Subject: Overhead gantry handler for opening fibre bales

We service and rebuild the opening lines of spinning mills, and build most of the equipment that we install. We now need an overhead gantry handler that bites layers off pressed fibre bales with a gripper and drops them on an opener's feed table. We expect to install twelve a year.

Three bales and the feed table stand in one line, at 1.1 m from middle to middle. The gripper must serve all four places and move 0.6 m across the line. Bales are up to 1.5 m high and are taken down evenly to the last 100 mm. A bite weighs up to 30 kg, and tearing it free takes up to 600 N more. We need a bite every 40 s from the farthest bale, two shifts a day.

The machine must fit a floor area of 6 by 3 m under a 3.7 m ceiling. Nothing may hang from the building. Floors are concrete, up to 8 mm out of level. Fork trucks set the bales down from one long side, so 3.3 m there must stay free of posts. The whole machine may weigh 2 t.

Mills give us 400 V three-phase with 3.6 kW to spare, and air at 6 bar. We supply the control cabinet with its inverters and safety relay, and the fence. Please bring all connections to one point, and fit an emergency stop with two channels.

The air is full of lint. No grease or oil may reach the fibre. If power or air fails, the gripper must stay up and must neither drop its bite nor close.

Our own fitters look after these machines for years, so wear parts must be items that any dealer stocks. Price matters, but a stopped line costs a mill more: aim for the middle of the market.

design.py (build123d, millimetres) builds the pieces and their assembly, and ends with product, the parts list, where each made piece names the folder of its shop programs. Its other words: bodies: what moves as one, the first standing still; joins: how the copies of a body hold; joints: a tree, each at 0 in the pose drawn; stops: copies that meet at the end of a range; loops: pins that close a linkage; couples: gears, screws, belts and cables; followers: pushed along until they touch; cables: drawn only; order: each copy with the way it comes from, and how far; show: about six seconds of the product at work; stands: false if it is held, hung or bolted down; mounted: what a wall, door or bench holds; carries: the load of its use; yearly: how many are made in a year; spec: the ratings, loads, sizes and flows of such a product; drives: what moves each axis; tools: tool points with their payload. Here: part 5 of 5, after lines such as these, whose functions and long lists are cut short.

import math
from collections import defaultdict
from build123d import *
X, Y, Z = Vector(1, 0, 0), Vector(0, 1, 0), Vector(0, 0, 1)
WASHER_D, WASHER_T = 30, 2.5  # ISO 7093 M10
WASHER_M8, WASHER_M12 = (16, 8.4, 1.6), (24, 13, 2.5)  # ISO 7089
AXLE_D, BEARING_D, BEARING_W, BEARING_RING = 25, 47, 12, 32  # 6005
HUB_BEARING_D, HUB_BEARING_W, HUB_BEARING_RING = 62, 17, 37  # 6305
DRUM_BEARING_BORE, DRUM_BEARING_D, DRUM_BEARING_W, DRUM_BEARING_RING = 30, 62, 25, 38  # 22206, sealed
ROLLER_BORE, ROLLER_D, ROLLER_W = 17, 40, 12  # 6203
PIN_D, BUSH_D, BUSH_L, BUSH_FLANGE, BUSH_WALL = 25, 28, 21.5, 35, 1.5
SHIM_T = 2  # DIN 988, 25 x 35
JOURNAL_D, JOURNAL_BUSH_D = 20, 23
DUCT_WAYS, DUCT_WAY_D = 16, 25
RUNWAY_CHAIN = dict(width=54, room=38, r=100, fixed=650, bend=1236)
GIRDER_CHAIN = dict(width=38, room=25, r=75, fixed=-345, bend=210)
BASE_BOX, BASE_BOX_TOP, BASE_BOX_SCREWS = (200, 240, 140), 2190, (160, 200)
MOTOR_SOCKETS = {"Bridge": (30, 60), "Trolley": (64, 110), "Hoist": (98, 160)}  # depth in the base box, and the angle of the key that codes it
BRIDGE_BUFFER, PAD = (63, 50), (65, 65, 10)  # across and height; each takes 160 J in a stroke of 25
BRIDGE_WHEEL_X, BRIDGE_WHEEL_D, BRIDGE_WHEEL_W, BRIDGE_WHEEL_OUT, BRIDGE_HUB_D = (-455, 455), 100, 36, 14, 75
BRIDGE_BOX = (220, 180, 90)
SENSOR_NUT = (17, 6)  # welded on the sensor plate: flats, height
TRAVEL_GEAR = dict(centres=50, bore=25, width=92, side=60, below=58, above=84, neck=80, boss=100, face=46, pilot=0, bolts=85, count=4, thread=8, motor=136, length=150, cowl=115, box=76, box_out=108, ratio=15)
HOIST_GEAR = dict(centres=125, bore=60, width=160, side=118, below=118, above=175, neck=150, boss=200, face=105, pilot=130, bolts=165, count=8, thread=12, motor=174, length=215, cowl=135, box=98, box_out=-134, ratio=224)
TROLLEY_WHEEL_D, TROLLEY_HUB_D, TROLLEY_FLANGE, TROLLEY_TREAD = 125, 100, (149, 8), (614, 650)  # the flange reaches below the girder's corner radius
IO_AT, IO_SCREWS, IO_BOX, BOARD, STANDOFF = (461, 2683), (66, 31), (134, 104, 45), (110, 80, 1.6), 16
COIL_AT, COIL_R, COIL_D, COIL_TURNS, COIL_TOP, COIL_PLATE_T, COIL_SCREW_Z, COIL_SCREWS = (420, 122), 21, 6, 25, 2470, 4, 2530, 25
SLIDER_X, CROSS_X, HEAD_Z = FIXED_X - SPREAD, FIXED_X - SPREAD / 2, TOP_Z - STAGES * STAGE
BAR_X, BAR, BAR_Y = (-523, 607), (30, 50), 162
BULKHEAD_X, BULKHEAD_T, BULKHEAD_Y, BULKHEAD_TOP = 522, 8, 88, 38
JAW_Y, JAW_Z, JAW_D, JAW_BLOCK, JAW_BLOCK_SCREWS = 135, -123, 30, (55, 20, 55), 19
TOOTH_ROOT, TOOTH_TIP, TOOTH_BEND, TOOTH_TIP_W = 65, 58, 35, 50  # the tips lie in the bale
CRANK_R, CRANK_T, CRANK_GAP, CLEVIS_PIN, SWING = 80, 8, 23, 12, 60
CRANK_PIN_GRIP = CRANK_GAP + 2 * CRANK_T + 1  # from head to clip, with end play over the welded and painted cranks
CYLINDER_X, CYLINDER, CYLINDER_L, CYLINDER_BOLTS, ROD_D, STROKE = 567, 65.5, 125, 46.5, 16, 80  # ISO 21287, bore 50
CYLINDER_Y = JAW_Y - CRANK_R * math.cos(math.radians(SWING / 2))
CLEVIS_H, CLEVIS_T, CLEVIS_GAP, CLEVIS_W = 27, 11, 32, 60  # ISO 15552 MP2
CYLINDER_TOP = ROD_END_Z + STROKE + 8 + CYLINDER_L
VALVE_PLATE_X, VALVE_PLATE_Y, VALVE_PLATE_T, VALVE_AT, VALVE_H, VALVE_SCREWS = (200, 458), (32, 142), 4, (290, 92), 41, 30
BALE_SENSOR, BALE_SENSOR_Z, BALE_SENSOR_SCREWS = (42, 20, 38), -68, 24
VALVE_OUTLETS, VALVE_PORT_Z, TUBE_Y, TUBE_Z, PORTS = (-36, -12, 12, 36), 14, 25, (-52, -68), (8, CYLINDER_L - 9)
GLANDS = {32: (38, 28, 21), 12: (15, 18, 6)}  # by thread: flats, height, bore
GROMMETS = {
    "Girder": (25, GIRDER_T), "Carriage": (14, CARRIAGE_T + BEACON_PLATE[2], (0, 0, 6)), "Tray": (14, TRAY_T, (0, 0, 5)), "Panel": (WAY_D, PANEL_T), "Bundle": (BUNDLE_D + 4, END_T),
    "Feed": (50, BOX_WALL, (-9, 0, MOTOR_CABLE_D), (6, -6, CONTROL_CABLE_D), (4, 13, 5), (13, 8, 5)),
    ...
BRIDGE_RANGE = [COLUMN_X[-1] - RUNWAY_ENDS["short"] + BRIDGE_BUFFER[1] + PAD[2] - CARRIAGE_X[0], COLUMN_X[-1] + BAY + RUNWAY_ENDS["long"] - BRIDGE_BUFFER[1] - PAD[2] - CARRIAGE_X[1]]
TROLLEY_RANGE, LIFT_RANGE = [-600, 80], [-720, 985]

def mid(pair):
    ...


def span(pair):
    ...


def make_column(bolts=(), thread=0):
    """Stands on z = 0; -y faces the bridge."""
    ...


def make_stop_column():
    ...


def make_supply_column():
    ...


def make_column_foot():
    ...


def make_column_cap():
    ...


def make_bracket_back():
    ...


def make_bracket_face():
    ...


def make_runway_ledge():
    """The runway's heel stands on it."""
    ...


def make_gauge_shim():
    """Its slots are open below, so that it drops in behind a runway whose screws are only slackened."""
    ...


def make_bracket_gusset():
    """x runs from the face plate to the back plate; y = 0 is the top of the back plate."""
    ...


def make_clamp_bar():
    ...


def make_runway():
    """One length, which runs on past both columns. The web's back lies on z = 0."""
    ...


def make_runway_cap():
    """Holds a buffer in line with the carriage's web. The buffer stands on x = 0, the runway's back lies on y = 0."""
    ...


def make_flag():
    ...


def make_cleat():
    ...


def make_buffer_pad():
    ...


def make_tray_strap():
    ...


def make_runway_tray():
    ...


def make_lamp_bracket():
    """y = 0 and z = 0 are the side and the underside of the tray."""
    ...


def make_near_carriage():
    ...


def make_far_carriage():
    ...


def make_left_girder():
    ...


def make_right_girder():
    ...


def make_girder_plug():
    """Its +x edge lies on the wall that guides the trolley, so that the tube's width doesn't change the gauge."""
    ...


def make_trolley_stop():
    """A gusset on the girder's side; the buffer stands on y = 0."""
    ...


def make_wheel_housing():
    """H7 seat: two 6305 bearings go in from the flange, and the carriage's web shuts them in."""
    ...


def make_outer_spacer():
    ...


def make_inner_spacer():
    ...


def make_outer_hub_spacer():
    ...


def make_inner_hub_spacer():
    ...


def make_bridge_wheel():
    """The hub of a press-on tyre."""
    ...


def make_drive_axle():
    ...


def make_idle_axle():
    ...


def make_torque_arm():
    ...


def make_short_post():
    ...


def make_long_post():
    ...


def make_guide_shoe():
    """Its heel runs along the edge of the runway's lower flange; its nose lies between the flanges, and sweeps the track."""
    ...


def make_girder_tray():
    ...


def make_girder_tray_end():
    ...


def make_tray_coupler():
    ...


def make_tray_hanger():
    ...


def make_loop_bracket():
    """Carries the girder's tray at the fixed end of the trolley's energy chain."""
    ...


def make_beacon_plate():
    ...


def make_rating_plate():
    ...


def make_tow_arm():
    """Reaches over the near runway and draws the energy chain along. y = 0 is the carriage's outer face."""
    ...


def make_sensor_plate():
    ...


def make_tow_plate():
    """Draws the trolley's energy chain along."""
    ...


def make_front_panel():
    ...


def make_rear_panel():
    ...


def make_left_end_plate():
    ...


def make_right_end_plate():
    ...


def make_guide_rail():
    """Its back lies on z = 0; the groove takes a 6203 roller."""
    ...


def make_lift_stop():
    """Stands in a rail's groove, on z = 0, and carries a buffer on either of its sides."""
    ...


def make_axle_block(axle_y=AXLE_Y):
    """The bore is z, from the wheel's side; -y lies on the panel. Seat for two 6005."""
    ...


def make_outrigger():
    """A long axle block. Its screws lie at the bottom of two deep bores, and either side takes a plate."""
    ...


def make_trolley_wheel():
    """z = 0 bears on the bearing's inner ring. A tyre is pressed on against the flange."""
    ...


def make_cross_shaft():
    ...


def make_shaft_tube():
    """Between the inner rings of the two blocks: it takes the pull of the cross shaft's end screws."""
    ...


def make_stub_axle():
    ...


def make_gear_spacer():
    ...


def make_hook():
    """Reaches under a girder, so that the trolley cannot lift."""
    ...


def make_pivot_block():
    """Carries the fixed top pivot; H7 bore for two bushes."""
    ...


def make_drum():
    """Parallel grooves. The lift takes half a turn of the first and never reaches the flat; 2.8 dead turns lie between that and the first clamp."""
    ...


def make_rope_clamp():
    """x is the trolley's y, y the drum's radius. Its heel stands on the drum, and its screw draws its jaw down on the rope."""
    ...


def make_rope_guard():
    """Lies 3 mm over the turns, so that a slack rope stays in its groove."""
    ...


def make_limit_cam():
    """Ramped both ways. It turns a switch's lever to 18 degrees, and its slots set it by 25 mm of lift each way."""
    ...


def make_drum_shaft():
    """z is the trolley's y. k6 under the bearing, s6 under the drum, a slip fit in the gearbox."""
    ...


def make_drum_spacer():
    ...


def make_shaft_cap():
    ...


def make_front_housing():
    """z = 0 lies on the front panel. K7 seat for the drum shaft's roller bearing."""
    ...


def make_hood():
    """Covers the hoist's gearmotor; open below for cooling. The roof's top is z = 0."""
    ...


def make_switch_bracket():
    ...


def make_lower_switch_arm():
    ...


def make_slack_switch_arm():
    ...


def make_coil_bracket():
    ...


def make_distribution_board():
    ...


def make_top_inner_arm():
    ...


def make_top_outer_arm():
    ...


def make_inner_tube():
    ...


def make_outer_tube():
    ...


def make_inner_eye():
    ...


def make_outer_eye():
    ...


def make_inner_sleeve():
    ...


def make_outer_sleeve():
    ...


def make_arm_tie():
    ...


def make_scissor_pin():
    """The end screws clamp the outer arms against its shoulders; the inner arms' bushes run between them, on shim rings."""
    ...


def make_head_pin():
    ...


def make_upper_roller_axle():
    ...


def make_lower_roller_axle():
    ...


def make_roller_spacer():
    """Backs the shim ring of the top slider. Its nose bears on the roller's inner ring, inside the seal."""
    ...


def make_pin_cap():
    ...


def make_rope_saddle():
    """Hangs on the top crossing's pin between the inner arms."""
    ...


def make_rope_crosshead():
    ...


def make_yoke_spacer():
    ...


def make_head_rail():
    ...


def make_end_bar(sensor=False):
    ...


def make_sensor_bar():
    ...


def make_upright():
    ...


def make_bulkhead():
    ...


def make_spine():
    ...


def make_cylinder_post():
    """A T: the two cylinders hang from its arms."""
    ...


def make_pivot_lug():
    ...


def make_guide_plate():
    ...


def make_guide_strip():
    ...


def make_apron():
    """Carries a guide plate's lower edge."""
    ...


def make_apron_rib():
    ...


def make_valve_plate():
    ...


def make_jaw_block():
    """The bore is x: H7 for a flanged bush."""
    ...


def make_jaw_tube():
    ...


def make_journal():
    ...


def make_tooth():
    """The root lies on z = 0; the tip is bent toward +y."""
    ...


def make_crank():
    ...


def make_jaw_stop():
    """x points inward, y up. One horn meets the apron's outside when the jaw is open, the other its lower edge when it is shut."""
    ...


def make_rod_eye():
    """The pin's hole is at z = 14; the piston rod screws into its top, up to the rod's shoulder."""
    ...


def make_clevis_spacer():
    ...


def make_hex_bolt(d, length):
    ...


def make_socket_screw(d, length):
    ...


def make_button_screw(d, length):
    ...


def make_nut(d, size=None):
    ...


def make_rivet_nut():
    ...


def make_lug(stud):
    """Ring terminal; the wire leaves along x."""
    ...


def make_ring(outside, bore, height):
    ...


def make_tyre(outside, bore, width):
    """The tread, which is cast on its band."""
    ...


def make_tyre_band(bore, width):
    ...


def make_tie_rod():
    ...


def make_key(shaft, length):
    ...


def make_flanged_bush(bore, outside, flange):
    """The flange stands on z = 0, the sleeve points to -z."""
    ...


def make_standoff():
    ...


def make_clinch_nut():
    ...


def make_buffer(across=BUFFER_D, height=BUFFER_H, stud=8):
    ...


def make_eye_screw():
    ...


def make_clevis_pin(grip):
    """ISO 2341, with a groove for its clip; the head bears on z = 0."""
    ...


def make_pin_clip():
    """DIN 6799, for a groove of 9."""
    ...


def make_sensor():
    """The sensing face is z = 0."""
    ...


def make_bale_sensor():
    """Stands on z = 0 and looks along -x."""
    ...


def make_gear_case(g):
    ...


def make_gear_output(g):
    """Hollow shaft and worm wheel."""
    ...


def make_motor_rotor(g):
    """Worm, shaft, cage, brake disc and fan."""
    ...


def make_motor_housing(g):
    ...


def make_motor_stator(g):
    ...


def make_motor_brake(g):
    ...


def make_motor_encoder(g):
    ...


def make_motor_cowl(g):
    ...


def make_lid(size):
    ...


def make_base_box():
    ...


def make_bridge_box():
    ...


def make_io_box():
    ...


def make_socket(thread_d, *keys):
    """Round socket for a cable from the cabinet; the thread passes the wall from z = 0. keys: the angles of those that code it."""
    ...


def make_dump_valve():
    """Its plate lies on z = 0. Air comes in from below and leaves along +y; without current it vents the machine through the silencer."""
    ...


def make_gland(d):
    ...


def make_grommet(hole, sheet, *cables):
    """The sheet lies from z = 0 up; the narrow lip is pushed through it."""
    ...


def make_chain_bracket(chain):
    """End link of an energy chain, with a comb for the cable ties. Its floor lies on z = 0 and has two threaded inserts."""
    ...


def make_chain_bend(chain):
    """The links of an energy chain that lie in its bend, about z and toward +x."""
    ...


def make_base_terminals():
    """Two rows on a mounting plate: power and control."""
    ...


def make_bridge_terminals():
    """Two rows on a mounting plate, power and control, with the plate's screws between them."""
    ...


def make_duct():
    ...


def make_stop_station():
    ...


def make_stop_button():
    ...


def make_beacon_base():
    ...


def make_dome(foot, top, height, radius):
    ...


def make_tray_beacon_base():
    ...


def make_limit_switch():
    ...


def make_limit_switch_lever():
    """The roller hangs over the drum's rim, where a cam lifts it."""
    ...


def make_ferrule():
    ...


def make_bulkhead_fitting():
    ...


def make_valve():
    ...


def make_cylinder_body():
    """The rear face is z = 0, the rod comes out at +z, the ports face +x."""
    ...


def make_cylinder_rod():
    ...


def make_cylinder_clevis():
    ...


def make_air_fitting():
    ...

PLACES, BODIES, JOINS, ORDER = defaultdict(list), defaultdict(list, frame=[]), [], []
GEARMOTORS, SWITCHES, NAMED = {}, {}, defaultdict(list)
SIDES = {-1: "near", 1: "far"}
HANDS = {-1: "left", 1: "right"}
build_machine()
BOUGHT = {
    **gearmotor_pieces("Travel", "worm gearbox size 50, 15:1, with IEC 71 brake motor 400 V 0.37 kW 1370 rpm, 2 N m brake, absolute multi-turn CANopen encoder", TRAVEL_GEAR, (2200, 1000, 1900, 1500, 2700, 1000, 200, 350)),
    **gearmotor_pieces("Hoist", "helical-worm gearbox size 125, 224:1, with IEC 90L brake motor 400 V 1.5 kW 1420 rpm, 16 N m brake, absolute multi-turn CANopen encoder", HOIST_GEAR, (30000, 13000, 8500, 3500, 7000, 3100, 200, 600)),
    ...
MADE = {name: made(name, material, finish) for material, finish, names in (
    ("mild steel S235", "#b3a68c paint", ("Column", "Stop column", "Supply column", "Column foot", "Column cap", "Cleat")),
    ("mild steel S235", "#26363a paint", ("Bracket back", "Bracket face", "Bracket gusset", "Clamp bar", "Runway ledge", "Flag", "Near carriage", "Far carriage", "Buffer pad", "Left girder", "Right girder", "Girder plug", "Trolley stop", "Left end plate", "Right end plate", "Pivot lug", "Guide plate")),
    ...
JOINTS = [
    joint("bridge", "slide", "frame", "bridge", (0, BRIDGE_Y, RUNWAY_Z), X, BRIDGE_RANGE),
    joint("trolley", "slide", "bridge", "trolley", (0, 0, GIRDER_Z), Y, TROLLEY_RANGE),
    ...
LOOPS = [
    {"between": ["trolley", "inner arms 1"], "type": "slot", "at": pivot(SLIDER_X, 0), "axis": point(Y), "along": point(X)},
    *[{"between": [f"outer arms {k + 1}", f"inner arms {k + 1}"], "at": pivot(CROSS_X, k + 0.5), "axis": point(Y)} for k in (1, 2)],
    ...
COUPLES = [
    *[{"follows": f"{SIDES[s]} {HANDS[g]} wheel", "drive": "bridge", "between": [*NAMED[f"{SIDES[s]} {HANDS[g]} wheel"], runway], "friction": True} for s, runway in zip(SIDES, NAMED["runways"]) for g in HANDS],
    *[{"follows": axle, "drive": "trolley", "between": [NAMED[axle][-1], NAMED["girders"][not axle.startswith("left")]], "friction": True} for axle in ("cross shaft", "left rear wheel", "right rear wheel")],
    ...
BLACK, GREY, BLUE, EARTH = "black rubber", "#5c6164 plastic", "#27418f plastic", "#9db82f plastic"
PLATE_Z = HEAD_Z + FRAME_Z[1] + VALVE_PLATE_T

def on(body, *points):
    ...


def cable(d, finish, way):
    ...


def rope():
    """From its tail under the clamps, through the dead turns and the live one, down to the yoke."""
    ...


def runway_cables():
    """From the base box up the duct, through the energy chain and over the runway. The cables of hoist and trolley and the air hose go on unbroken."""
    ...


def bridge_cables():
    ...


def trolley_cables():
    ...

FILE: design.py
def head_lines():
    """The bale sensor's lead to the valve's plug, and four tubes from the valve to the cylinders."""
    port = PLATE_Z + VALVE_PORT_Z
    eye, plug = Vector(BAR_X[0] - BAR[0] / 2 - BALE_SENSOR[0] / 2, 0, HEAD_Z + BALE_SENSOR_Z + BALE_SENSOR[2] / 2 + 8), Vector(VALVE_AT[0] + 65, VALVE_AT[1] - 22, port)
    lines = [cable(5, BLACK, on("head", eye, eye + Z * 17, eye + Vector(70, 0, 17), eye + Vector(120, 0, -38), (plug.X - 60, 0, eye.Z - 38), (plug.X, 0, port), plug))]
    tubes = [(s, HEAD_Z + low, drop, bow) for s in SIDES for low, drop, bow in zip(TUBE_Z, PORTS, (52, 38))]
    for outlet, (s, low, drop, bow) in zip(VALVE_OUTLETS, tubes):
        start, y = Vector(VALVE_AT[0] + outlet, VALVE_AT[1] - 27, port), s * TUBE_Y
        fitting = Vector(CYLINDER_X + CYLINDER / 2 + 14, s * CYLINDER_Y, HEAD_Z + CYLINDER_TOP - drop)
        way = on("head", start, (start.X, y, port), (start.X + 70, y, low), (BULKHEAD_X + 18, y, low), (BAR_X[1] - 30, y, low + 34), (fitting.X + bow, y, low + 34))
        lines.append(cable(COIL_D, BLUE, way + on(f"{SIDES[s]} cylinder", fitting + X * 22, fitting)))
    return lines


CABLES = [rope(), *runway_cables(), *bridge_cables(), *trolley_cables(), *head_lines()]


def copies(name, solid):
    return [place * solid for place in PLACES[name]]


if __name__ == "__main__":
    assembly = Compound(children=[
        *copies("Column", make_column()),  # Column
        *copies("Stop column", make_stop_column()),  # Stop column
        *copies("Supply column", make_supply_column()),  # Supply column
        *copies("Column foot", make_column_foot()),  # Column foot
        *copies("Column cap", make_column_cap()),  # Column cap
        *copies("Bracket back", make_bracket_back()),  # Bracket back
        *copies("Bracket face", make_bracket_face()),  # Bracket face
        *copies("Runway ledge", make_runway_ledge()),  # Runway ledge
        *copies("Gauge shim", make_gauge_shim()),  # Gauge shim
        *copies("Bracket gusset", make_bracket_gusset()),  # Bracket gusset
        *copies("Clamp bar", make_clamp_bar()),  # Clamp bar
        *copies("Runway", make_runway()),  # Runway
        *copies("Runway cap", make_runway_cap()),  # Runway cap
        *copies("Flag", make_flag()),  # Flag
        *copies("Cleat", make_cleat()),  # Cleat
        *copies("Buffer pad", make_buffer_pad()),  # Buffer pad
        *copies("Tray strap", make_tray_strap()),  # Tray strap
        *copies("Runway tray", make_runway_tray()),  # Runway tray
        *copies("Lamp bracket", make_lamp_bracket()),  # Lamp bracket
        *copies("Near carriage", make_near_carriage()),  # Near carriage
        *copies("Far carriage", make_far_carriage()),  # Far carriage
        *copies("Left girder", make_left_girder()),  # Left girder
        *copies("Right girder", make_right_girder()),  # Right girder
        *copies("Girder plug", make_girder_plug()),  # Girder plug
        *copies("Trolley stop", make_trolley_stop()),  # Trolley stop
        *copies("Wheel housing", make_wheel_housing()),  # Wheel housing
        *copies("Outer spacer", make_outer_spacer()),  # Outer spacer
        *copies("Inner spacer", make_inner_spacer()),  # Inner spacer
        *copies("Outer hub spacer", make_outer_hub_spacer()),  # Outer hub spacer
        *copies("Inner hub spacer", make_inner_hub_spacer()),  # Inner hub spacer
        *copies("Bridge wheel", make_bridge_wheel()),  # Bridge wheel
        *copies("Drive axle", make_drive_axle()),  # Drive axle
        *copies("Idle axle", make_idle_axle()),  # Idle axle
        *copies("Torque arm", make_torque_arm()),  # Torque arm
        *copies("Short post", make_short_post()),  # Short post
        *copies("Long post", make_long_post()),  # Long post
        *copies("Guide shoe", make_guide_shoe()),  # Guide shoe
        *copies("Girder tray", make_girder_tray()),  # Girder tray
        *copies("Girder tray end", make_girder_tray_end()),  # Girder tray end
        *copies("Tray coupler", make_tray_coupler()),  # Tray coupler
        *copies("Tray hanger", make_tray_hanger()),  # Tray hanger
        *copies("Loop bracket", make_loop_bracket()),  # Loop bracket
        *copies("Beacon plate", make_beacon_plate()),  # Beacon plate
        *copies("Rating plate", make_rating_plate()),  # Rating plate
        *copies("Tow arm", make_tow_arm()),  # Tow arm
        *copies("Sensor plate", make_sensor_plate()),  # Sensor plate
        *copies("Tow plate", make_tow_plate()),  # Tow plate
        *copies("Front panel", make_front_panel()),  # Front panel
        *copies("Rear panel", make_rear_panel()),  # Rear panel
        *copies("Left end plate", make_left_end_plate()),  # Left end plate
        *copies("Right end plate", make_right_end_plate()),  # Right end plate
        *copies("Guide rail", make_guide_rail()),  # Guide rail
        *copies("Lift stop", make_lift_stop()),  # Lift stop
        *copies("Axle block", make_axle_block()),  # Axle block
        *copies("Outrigger", make_outrigger()),  # Outrigger
        *copies("Trolley wheel", make_trolley_wheel()),  # Trolley wheel
        *copies("Cross shaft", make_cross_shaft()),  # Cross shaft
        *copies("Shaft tube", make_shaft_tube()),  # Shaft tube
        *copies("Stub axle", make_stub_axle()),  # Stub axle
        *copies("Gear spacer", make_gear_spacer()),  # Gear spacer
        *copies("Hook", make_hook()),  # Hook
        *copies("Pivot block", make_pivot_block()),  # Pivot block
        *copies("Drum", make_drum()),  # Drum
        *copies("Rope clamp", make_rope_clamp()),  # Rope clamp
        *copies("Rope guard", make_rope_guard()),  # Rope guard
        *copies("Limit cam", make_limit_cam()),  # Limit cam
        *copies("Drum shaft", make_drum_shaft()),  # Drum shaft
        *copies("Drum spacer", make_drum_spacer()),  # Drum spacer
        *copies("Shaft cap", make_shaft_cap()),  # Shaft cap
        *copies("Front housing", make_front_housing()),  # Front housing
        *copies("Hood", make_hood()),  # Hood
        *copies("Switch bracket", make_switch_bracket()),  # Switch bracket
        *copies("Lower switch arm", make_lower_switch_arm()),  # Lower switch arm
        *copies("Slack switch arm", make_slack_switch_arm()),  # Slack switch arm
        *copies("Coil bracket", make_coil_bracket()),  # Coil bracket
        *copies("Distribution board", make_distribution_board()),  # Distribution board
        *copies("Top inner arm", make_top_inner_arm()),  # Top inner arm
        *copies("Top outer arm", make_top_outer_arm()),  # Top outer arm
        *copies("Inner tube", make_inner_tube()),  # Inner tube
        *copies("Outer tube", make_outer_tube()),  # Outer tube
        *copies("Inner eye", make_inner_eye()),  # Inner eye
        *copies("Outer eye", make_outer_eye()),  # Outer eye
        *copies("Inner sleeve", make_inner_sleeve()),  # Inner sleeve
        *copies("Outer sleeve", make_outer_sleeve()),  # Outer sleeve
        *copies("Arm tie", make_arm_tie()),  # Arm tie
        *copies("Scissor pin", make_scissor_pin()),  # Scissor pin
        *copies("Head pin", make_head_pin()),  # Head pin
        *copies("Upper roller axle", make_upper_roller_axle()),  # Upper roller axle
        *copies("Lower roller axle", make_lower_roller_axle()),  # Lower roller axle
        *copies("Roller spacer", make_roller_spacer()),  # Roller spacer
        *copies("Pin cap", make_pin_cap()),  # Pin cap
        *copies("Rope saddle", make_rope_saddle()),  # Rope saddle
        *copies("Rope crosshead", make_rope_crosshead()),  # Rope crosshead
        *copies("Yoke spacer", make_yoke_spacer()),  # Yoke spacer
        *copies("Head rail", make_head_rail()),  # Head rail
        *copies("End bar", make_end_bar()),  # End bar
        *copies("Sensor bar", make_sensor_bar()),  # Sensor bar
        *copies("Upright", make_upright()),  # Upright
        *copies("Bulkhead", make_bulkhead()),  # Bulkhead
        *copies("Spine", make_spine()),  # Spine
        *copies("Cylinder post", make_cylinder_post()),  # Cylinder post
        *copies("Pivot lug", make_pivot_lug()),  # Pivot lug
        *copies("Guide plate", make_guide_plate()),  # Guide plate
        *copies("Guide strip", make_guide_strip()),  # Guide strip
        *copies("Apron", make_apron()),  # Apron
        *copies("Apron rib", make_apron_rib()),  # Apron rib
        *copies("Valve plate", make_valve_plate()),  # Valve plate
        *copies("Jaw block", make_jaw_block()),  # Jaw block
        *copies("Jaw tube", make_jaw_tube()),  # Jaw tube
        *copies("Journal", make_journal()),  # Journal
        *copies("Tooth", make_tooth()),  # Tooth
        *copies("Crank", make_crank()),  # Crank
        *copies("Jaw stop", make_jaw_stop()),  # Jaw stop
        *copies("Rod eye", make_rod_eye()),  # Rod eye
        *copies("Clevis spacer", make_clevis_spacer()),  # Clevis spacer
        *copies("Air fitting", make_air_fitting()),  # Air fitting
        *copies("Bale sensor", make_bale_sensor()),  # Bale sensor
        *copies("Base box", make_base_box()),  # Base box
        *copies("Base box lid", make_lid(BASE_BOX)),  # Base box lid
        *copies("Base terminals", make_base_terminals()),  # Base terminals
        *copies("Beacon base", make_beacon_base()),  # Beacon base
        *copies("Beacon dome", make_dome(108, 96, 142, 30)),  # Beacon dome
        *copies("Bearing inner ring", make_ring(BEARING_RING, AXLE_D, BEARING_W)),  # Bearing inner ring
        *copies("Bearing outer ring", make_ring(BEARING_D, BEARING_RING + 0.6, BEARING_W)),  # Bearing outer ring
        *copies("Board box", make_io_box()),  # Board box
        *copies("Board box lid", make_lid(IO_BOX)),  # Board box lid
        *copies("Bridge box", make_bridge_box()),  # Bridge box
        *copies("Bridge box lid", make_lid(BRIDGE_BOX)),  # Bridge box lid
        *copies("Bridge socket", make_socket(25, MOTOR_SOCKETS["Bridge"][1])),  # Bridge socket
        *copies("Bridge terminals", make_bridge_terminals()),  # Bridge terminals
        *copies("Bridge tyre", make_tyre(BRIDGE_WHEEL_D, BRIDGE_HUB_D, BRIDGE_WHEEL_W)),  # Bridge tyre
        *copies("Bridge tyre band", make_tyre_band(BRIDGE_HUB_D, BRIDGE_WHEEL_W)),  # Bridge tyre band
        *copies("Bridge buffer", make_buffer(*BRIDGE_BUFFER, 10)),  # Bridge buffer
        *copies("Buffer", make_buffer()),  # Buffer
        *copies("Bulkhead fitting", make_bulkhead_fitting()),  # Bulkhead fitting
        *copies("Bundle grommet", make_grommet(*GROMMETS["Bundle"])),  # Bundle grommet
        *copies("Button screw M10x20", make_button_screw(10, 20)),  # Button screw M10x20
        *copies("Button screw M10x25", make_button_screw(10, 25)),  # Button screw M10x25
        *copies("Button screw M10x35", make_button_screw(10, 35)),  # Button screw M10x35
        *copies("Button screw M4x12", make_button_screw(4, 12)),  # Button screw M4x12
        *copies("Button screw M4x14", make_button_screw(4, 14)),  # Button screw M4x14
        *copies("Button screw M5x10", make_button_screw(5, 10)),  # Button screw M5x10
        *copies("Button screw M5x12", make_button_screw(5, 12)),  # Button screw M5x12
        *copies("Button screw M5x16", make_button_screw(5, 16)),  # Button screw M5x16
        *copies("Button screw M5x8", make_button_screw(5, 8)),  # Button screw M5x8
        *copies("Button screw M6x10", make_button_screw(6, 10)),  # Button screw M6x10
        *copies("Button screw M6x12", make_button_screw(6, 12)),  # Button screw M6x12
        *copies("Button screw M6x16", make_button_screw(6, 16)),  # Button screw M6x16
        *copies("Button screw M6x20", make_button_screw(6, 20)),  # Button screw M6x20
        *copies("Button screw M6x25", make_button_screw(6, 25)),  # Button screw M6x25
        *copies("Button screw M6x35", make_button_screw(6, 35)),  # Button screw M6x35
        *copies("Button screw M6x8", make_button_screw(6, 8)),  # Button screw M6x8
        *copies("Button screw M8x12", make_button_screw(8, 12)),  # Button screw M8x12
        *copies("Button screw M8x16", make_button_screw(8, 16)),  # Button screw M8x16
        *copies("Button screw M8x20", make_button_screw(8, 20)),  # Button screw M8x20
        *copies("Button screw M8x25", make_button_screw(8, 25)),  # Button screw M8x25
        *copies("Button screw M8x35", make_button_screw(8, 35)),  # Button screw M8x35
        *copies("Cable bush", make_flanged_bush(DUCT_WAY_D - 2, DUCT_WAY_D, DUCT_WAY_D + 4)),  # Cable bush
        *copies("Cable duct", make_duct()),  # Cable duct
        *copies("Carriage grommet", make_grommet(*GROMMETS["Carriage"])),  # Carriage grommet
        *copies("Chain bracket", make_chain_bracket(RUNWAY_CHAIN)),  # Chain bracket
        *copies("Clinch nut", make_clinch_nut()),  # Clinch nut
        *copies("Control grommet", make_grommet(*GROMMETS["Control"])),  # Control grommet
        *copies("Control socket", make_socket(32)),  # Control socket
        *copies("Crank pin", make_clevis_pin(CRANK_PIN_GRIP)),  # Crank pin
        *copies("Cylinder body", make_cylinder_body()),  # Cylinder body
        *copies("Cylinder clevis", make_cylinder_clevis()),  # Cylinder clevis
        *copies("Cylinder rod", make_cylinder_rod()),  # Cylinder rod
        *copies("Drum bearing inner ring", make_ring(DRUM_BEARING_RING, DRUM_BEARING_BORE, DRUM_BEARING_W)),  # Drum bearing inner ring
        *copies("Drum bearing outer ring", make_ring(DRUM_BEARING_D, DRUM_BEARING_RING + 0.6, DRUM_BEARING_W)),  # Drum bearing outer ring
        *copies("Dump valve", make_dump_valve()),  # Dump valve
        *copies("Earth lug M10", make_lug(10)),  # Earth lug M10
        *copies("Earth lug M6", make_lug(6)),  # Earth lug M6
        *copies("Eye screw", make_eye_screw()),  # Eye screw
        *copies("Feed grommet", make_grommet(*GROMMETS["Feed"])),  # Feed grommet
        *copies("Girder chain", make_chain_bend(GIRDER_CHAIN)),  # Girder chain
        *copies("Girder chain bracket", make_chain_bracket(GIRDER_CHAIN)),  # Girder chain bracket
        *copies("Girder grommet", make_grommet(*GROMMETS["Girder"])),  # Girder grommet
        *copies("Gland M12", make_gland(12)),  # Gland M12
        *copies("Gland M32", make_gland(32)),  # Gland M32
        *copies("Gland nut M12", make_nut(12, (GLANDS[12][0], 5))),  # Gland nut M12
        *copies("Gland nut M32", make_nut(32, (GLANDS[32][0], 5))),  # Gland nut M32
        *copies("Hex bolt M10x16", make_hex_bolt(10, 16)),  # Hex bolt M10x16
        *copies("Hex bolt M10x20", make_hex_bolt(10, 20)),  # Hex bolt M10x20
        *copies("Hex bolt M10x30", make_hex_bolt(10, 30)),  # Hex bolt M10x30
        *copies("Hex bolt M10x35", make_hex_bolt(10, 35)),  # Hex bolt M10x35
        *copies("Hex bolt M12x25", make_hex_bolt(12, 25)),  # Hex bolt M12x25
        *copies("Hex bolt M16x40", make_hex_bolt(16, 40)),  # Hex bolt M16x40
        *copies("Hex bolt M6x12", make_hex_bolt(6, 12)),  # Hex bolt M6x12
        *copies("Hex bolt M6x16", make_hex_bolt(6, 16)),  # Hex bolt M6x16
        *copies("Hex bolt M8x16", make_hex_bolt(8, 16)),  # Hex bolt M8x16
        *copies("Hex bolt M8x60", make_hex_bolt(8, 60)),  # Hex bolt M8x60
        *copies("Hinge pin", make_clevis_pin(CLEVIS_W)),  # Hinge pin
        *copies("Hoist brake", make_motor_brake(HOIST_GEAR)),  # Hoist brake
        *copies("Hoist cowl", make_motor_cowl(HOIST_GEAR)),  # Hoist cowl
        *copies("Hoist encoder", make_motor_encoder(HOIST_GEAR)),  # Hoist encoder
        *copies("Hoist gear case", make_gear_case(HOIST_GEAR)),  # Hoist gear case
        *copies("Hoist motor housing", make_motor_housing(HOIST_GEAR)),  # Hoist motor housing
        *copies("Hoist rotor", make_motor_rotor(HOIST_GEAR)),  # Hoist rotor
        *copies("Hoist socket", make_socket(25, MOTOR_SOCKETS["Hoist"][1])),  # Hoist socket
        *copies("Hoist stator", make_motor_stator(HOIST_GEAR)),  # Hoist stator
        *copies("Hoist worm wheel", make_gear_output(HOIST_GEAR)),  # Hoist worm wheel
        *copies("Hub bearing inner ring", make_ring(HUB_BEARING_RING, AXLE_D, HUB_BEARING_W)),  # Hub bearing inner ring
        *copies("Hub bearing outer ring", make_ring(HUB_BEARING_D, HUB_BEARING_RING + 0.6, HUB_BEARING_W)),  # Hub bearing outer ring
        *copies("Jack nut", make_nut(16, (24, 13))),  # Jack nut
        *copies("Jaw bush", make_flanged_bush(JOURNAL_D, JOURNAL_BUSH_D, 30)),  # Jaw bush
        *copies("Key 18x11x140", make_key(60, 140)),  # Key 18x11x140
        *copies("Key 20x12x110", make_key(70, 110)),  # Key 20x12x110
        *copies("Key 8x7x20", make_key(25, 20)),  # Key 8x7x20
        *copies("Key 8x7x32", make_key(25, 32)),  # Key 8x7x32
        *copies("Key 8x7x40", make_key(25, 40)),  # Key 8x7x40
        *copies("Large washer", make_ring(WASHER_D, 10.5, WASHER_T)),  # Large washer
        *copies("Lead grommet", make_grommet(*GROMMETS["Lead"])),  # Lead grommet
        *copies("Limit switch", make_limit_switch()),  # Limit switch
        *copies("Limit switch lever", make_limit_switch_lever()),  # Limit switch lever
        *copies("Lock nut", make_nut(12, (17, 4))),  # Lock nut
        *copies("Motor grommet", make_grommet(*GROMMETS["Motor"])),  # Motor grommet
        *copies("Nut M10", make_nut(10)),  # Nut M10
        *copies("Nut M16", make_nut(16)),  # Nut M16
        *copies("Nut M6", make_nut(6)),  # Nut M6
        *copies("Nut M8", make_nut(8)),  # Nut M8
        *copies("Pair grommet", make_grommet(*GROMMETS["Pair"])),  # Pair grommet
        *copies("Panel grommet", make_grommet(*GROMMETS["Panel"])),  # Panel grommet
        *copies("Pin clip", make_pin_clip()),  # Pin clip
        *copies("Pivot bush", make_flanged_bush(PIN_D, BUSH_D, BUSH_FLANGE)),  # Pivot bush
        *copies("Rivet nut", make_rivet_nut()),  # Rivet nut

        *copies("Roller", make_ring(ROLLER_D, ROLLER_BORE, ROLLER_W)),  # Roller
        *copies("Rope ferrule", make_ferrule()),  # Rope ferrule
        *copies("Runway chain", make_chain_bend(RUNWAY_CHAIN)),  # Runway chain
        *copies("Saddle bush", make_ring(BUSH_D, PIN_D, 25)),  # Saddle bush
        *copies("Sensor", make_sensor()),  # Sensor
        *copies("Sensor nut", make_nut(12, SENSOR_NUT)),  # Sensor nut
        *copies("Shim ring", make_ring(BUSH_FLANGE, PIN_D, SHIM_T)),  # Shim ring
        *copies("Socket nut", make_nut(25, (30, 5))),  # Socket nut
        *copies("Socket screw M10x160", make_socket_screw(10, 160)),  # Socket screw M10x160
        *copies("Socket screw M4x10", make_socket_screw(4, 10)),  # Socket screw M4x10
        *copies("Socket screw M4x35", make_socket_screw(4, 35)),  # Socket screw M4x35
        *copies("Socket screw M4x45", make_socket_screw(4, 45)),  # Socket screw M4x45
        *copies("Socket screw M4x50", make_socket_screw(4, 50)),  # Socket screw M4x50
        *copies("Socket screw M6x65", make_socket_screw(6, 65)),  # Socket screw M6x65
        *copies("Socket screw M8x20", make_socket_screw(8, 20)),  # Socket screw M8x20
        *copies("Socket screw M8x35", make_socket_screw(8, 35)),  # Socket screw M8x35
        *copies("Socket screw M8x55", make_socket_screw(8, 55)),  # Socket screw M8x55
        *copies("Socket screw M8x80", make_socket_screw(8, 80)),  # Socket screw M8x80
        *copies("Standoff", make_standoff()),  # Standoff
        *copies("Stop button", make_stop_button()),  # Stop button
        *copies("Stop station", make_stop_station()),  # Stop station
        *copies("Switch grommet", make_grommet(*GROMMETS["Switch"])),  # Switch grommet
        *copies("Tie rod", make_tie_rod()),  # Tie rod
        *copies("Travel brake", make_motor_brake(TRAVEL_GEAR)),  # Travel brake
        *copies("Travel cowl", make_motor_cowl(TRAVEL_GEAR)),  # Travel cowl
        *copies("Travel encoder", make_motor_encoder(TRAVEL_GEAR)),  # Travel encoder
        *copies("Travel gear case", make_gear_case(TRAVEL_GEAR)),  # Travel gear case
        *copies("Travel motor housing", make_motor_housing(TRAVEL_GEAR)),  # Travel motor housing
        *copies("Travel rotor", make_motor_rotor(TRAVEL_GEAR)),  # Travel rotor
        *copies("Travel stator", make_motor_stator(TRAVEL_GEAR)),  # Travel stator
        *copies("Travel worm wheel", make_gear_output(TRAVEL_GEAR)),  # Travel worm wheel
        *copies("Tray beacon base", make_tray_beacon_base()),  # Tray beacon base
        *copies("Tray beacon dome", make_dome(74, 70, 44, 30)),  # Tray beacon dome
        *copies("Tray grommet", make_grommet(*GROMMETS["Tray"])),  # Tray grommet
        *copies("Trolley grommet", make_grommet(*GROMMETS["Trolley"])),  # Trolley grommet
        *copies("Trolley socket", make_socket(25, MOTOR_SOCKETS["Trolley"][1])),  # Trolley socket
        *copies("Trolley tyre", make_tyre(TROLLEY_WHEEL_D, TROLLEY_HUB_D, span(TROLLEY_TREAD))),  # Trolley tyre
        *copies("Trolley tyre band", make_tyre_band(TROLLEY_HUB_D, span(TROLLEY_TREAD))),  # Trolley tyre band
        *copies("Valve", make_valve()),  # Valve
        *copies("Washer M12", make_ring(*WASHER_M12)),  # Washer M12
        *copies("Washer M8", make_ring(*WASHER_M8)),  # Washer M8
        *copies("Weld nut", make_nut(8, (14, 6.5))),  # Weld nut
    ])


def motor_of(output):
    return [GEARMOTORS[output]["stator"], GEARMOTORS[output]["rotor"]]


product = {
    "name": "Overhead bale plucker with a hanging scissor lift",
    "yearly": 12,
    "pieces": {**MADE, **BOUGHT},
    "bodies": dict(BODIES),
    "joins": JOINS,
    "joints": JOINTS,
    "loops": LOOPS,
    "couples": COUPLES,
    "followers": [{"joint": lever, "between": [NAMED[lever][1], cam], "toward": -1} for lever, cam in (("switch lever", "Limit cam-1"), ("lower switch lever", "Limit cam-2"))],
    "stops": [
        *[{"joint": "bridge", "at": end, "between": [NAMED["pads", g][0], NAMED["bridge buffers", g][0]]} for g, end in zip(HANDS, BRIDGE_RANGE)],
        *[{"joint": "trolley", "at": end, "between": [panel, NAMED["trolley buffers", s][0]]} for s, end, panel in zip(SIDES, TROLLEY_RANGE, ("Front panel-1", "Rear panel-1"))],
        *[{"joint": f"{SIDES[s]} jaw", "at": end, "between": [f"Jaw stop-{i}", f"Apron-{i}"]} for i, s in enumerate(SIDES, 1) for end in (0, SWING)],
    ],
    "drives": [
        # The driven tyres grip with 1400 N on the bridge and 900 N on the trolley while these ramp at 0.8 m/s2
        # Two motors on one inverter at 60 Hz, each 2.15 N m x 15 x 0.8 on wheels of 100; the near one is named for both
        {"joint": "bridge", "by": motor_of("near left wheel"), "rated": 1030, "peak": 1550, "speed": 570, "brake": True},
        # 2.58 N m x 15 x 0.8 on wheels of 125; held to half speed, so that a blow on its buffers cannot bend a runway for good
        {"joint": "trolley", "by": motor_of("cross shaft"), "rated": 490, "peak": 740, "speed": 295, "brake": True},
        # 10.1 N m x 224 x 0.6 on a radius of 112, over 6: 12 kN in a rope that breaks at 87. Weight and payload take 1250 N; the rest tears the bite free
        {"joint": "lift", "by": motor_of("drum"), "rated": 2000, "peak": 3000, "speed": 440, "brake": True},
        # 1057 N on a crank of 80, at the ends and in the middle of its swing
        *[{"joint": f"{SIDES[s]} jaw", "by": NAMED[f"{SIDES[s]} cylinder"], "rated": 73, "peak": 84, "speed": 60} for s in SIDES],
    ],
    "tools": [{"on": "Head rail-1", "at": [mid(BAR_X), 0, HEAD_Z + JAW_Z - TOOTH_ROOT], "payload_kg": 30}],
    "carries": [{"on": ["Jaw tube-1", "Jaw tube-2"], "newtons": 1100}],  # a bite, and the pull that tears it free
    # Rails, all from a cabinet that stands apart, through the base box. Each motor circuit and the control has a socket that takes no other plug:
    #   400 V three-phase behind a lockable isolator and a 16 A breaker: three inverters with safe torque off, and a braking resistor for the hoist
    #   24 V DC, 10 A: PLC, safety relay, brakes (fused at 6 A), encoders, sensors, valves and beacons (2 A). Air: 6 bar, filtered, through the dump valve
    # Energy chains: a screened 10 mm cable from each inverter (4 x 1.5 mm2, 13 A, and a screened pair each for brake and thermal switch),
    #   a control cable (screened pairs; 12 mm to the bridge, 10 mm to the trolley), and the air hose
    #   Earth: each motor cable's core and screen, and a 6 mm2 lead to a bare stud on the supply column, the near carriage and the trolley
    #   Near and far bridge motor, 2 x 1.1 A (peak 3.3 A): inverter 1; brakes 2 x 0.8 A: output 1; their cable branches in the bridge box
    #   Trolley motor, 1.1 A (peak 1.7 A): inverter 2, which holds it to half speed; brake 0.8 A: output 2
    #   Hoist motor, 3.5 A (peak 5.3 A): inverter 3, which limits the torque; brake 1.3 A: output 3. Each motor drives its own fan
    #   Four absolute encoders, so that no axis needs homing: one screened CAN bus to the PLC and the inverters; 6 mm cables
    #   Two bridge and two trolley sensors, one for each end: the limit inputs of inverters 1 and 2, which ramp to a crawl in that direction; the PLC
    #     checks the encoders at each flag's edge; leads of 5 and 6 mm
    #   Bale sensor: PLC input 1, through the right coil and the distribution board; 5 mm lead
    #   Upper limit switch: through the board to the hoist's safe torque off and brake, with a key override for lowering; 5 mm lead
    #   Lower limit and slack-rope switch: through the board to inverter 3, where either stops lowering; slack also tells the PLC that the head has landed; 5 mm leads
    #   Jaw valve, 2 x 0.13 A: outputs 4 (open) and 5 (shut), which switch the 24 V side and are fed by the safety relay; through the board and the right coil.
    #     The left coil brings the air. Without current the check valves hold the jaws where they are, so nothing bites and nothing drops; their buttons free them
    #   Dump valve, 2 x 0.08 A: both channels of the safety relay; 6 mm lead
    #   Two beacons, 0.35 A: output 6; leads of 5 and 6 mm
    #   Stop station: both channels of the safety relay, which takes the torque off all three inverters, drops the brakes and the jaw valve, and vents the air; 7 mm lead
    #   Scissor and jaws are unguarded: the fence and light beams of the bale area, left out with the cabinet, go to the same relay
    "cables": CABLES,
    "order": ORDER,
    "mounted": NAMED["feet"],
    "stands": False,
    "show": [
        {"move": {"lift": -150}, "seconds": 0.6},
        {"move": {"near jaw": SWING, "far jaw": SWING}, "seconds": 0.7},
        {"move": {"lift": 900}, "seconds": 1.5},
        {"move": {"bridge": 1400, "trolley": -500}, "seconds": 1.6},
        {"move": {"lift": 400}, "seconds": 0.8},
        {"move": {"near jaw": 0, "far jaw": 0}, "seconds": 0.6},
        {"move": {"bridge": 0, "trolley": 0, "lift": 0}, "seconds": 1.6},
    ],
    "spec": {
        "grams": 1700000, "volts": 400, "watts": 3600,
        # Hoses and valve lie before these: from each fitting to its side of the piston
        "flows": [{"of": "air", "bar": 6, "bore": 4, "open": {f"{SIDES[s]} jaw": angle},
                   "in": [CYLINDER_X + CYLINDER / 2 + 12, s * CYLINDER_Y, HEAD_Z + CYLINDER_TOP - port],
                   "out": [CYLINDER_X + ROD_D, s * CYLINDER_Y, HEAD_Z + CYLINDER_TOP - CYLINDER_L / 2]} for s in SIDES for port, angle in zip(PORTS, (0, SWING))],
    },
}
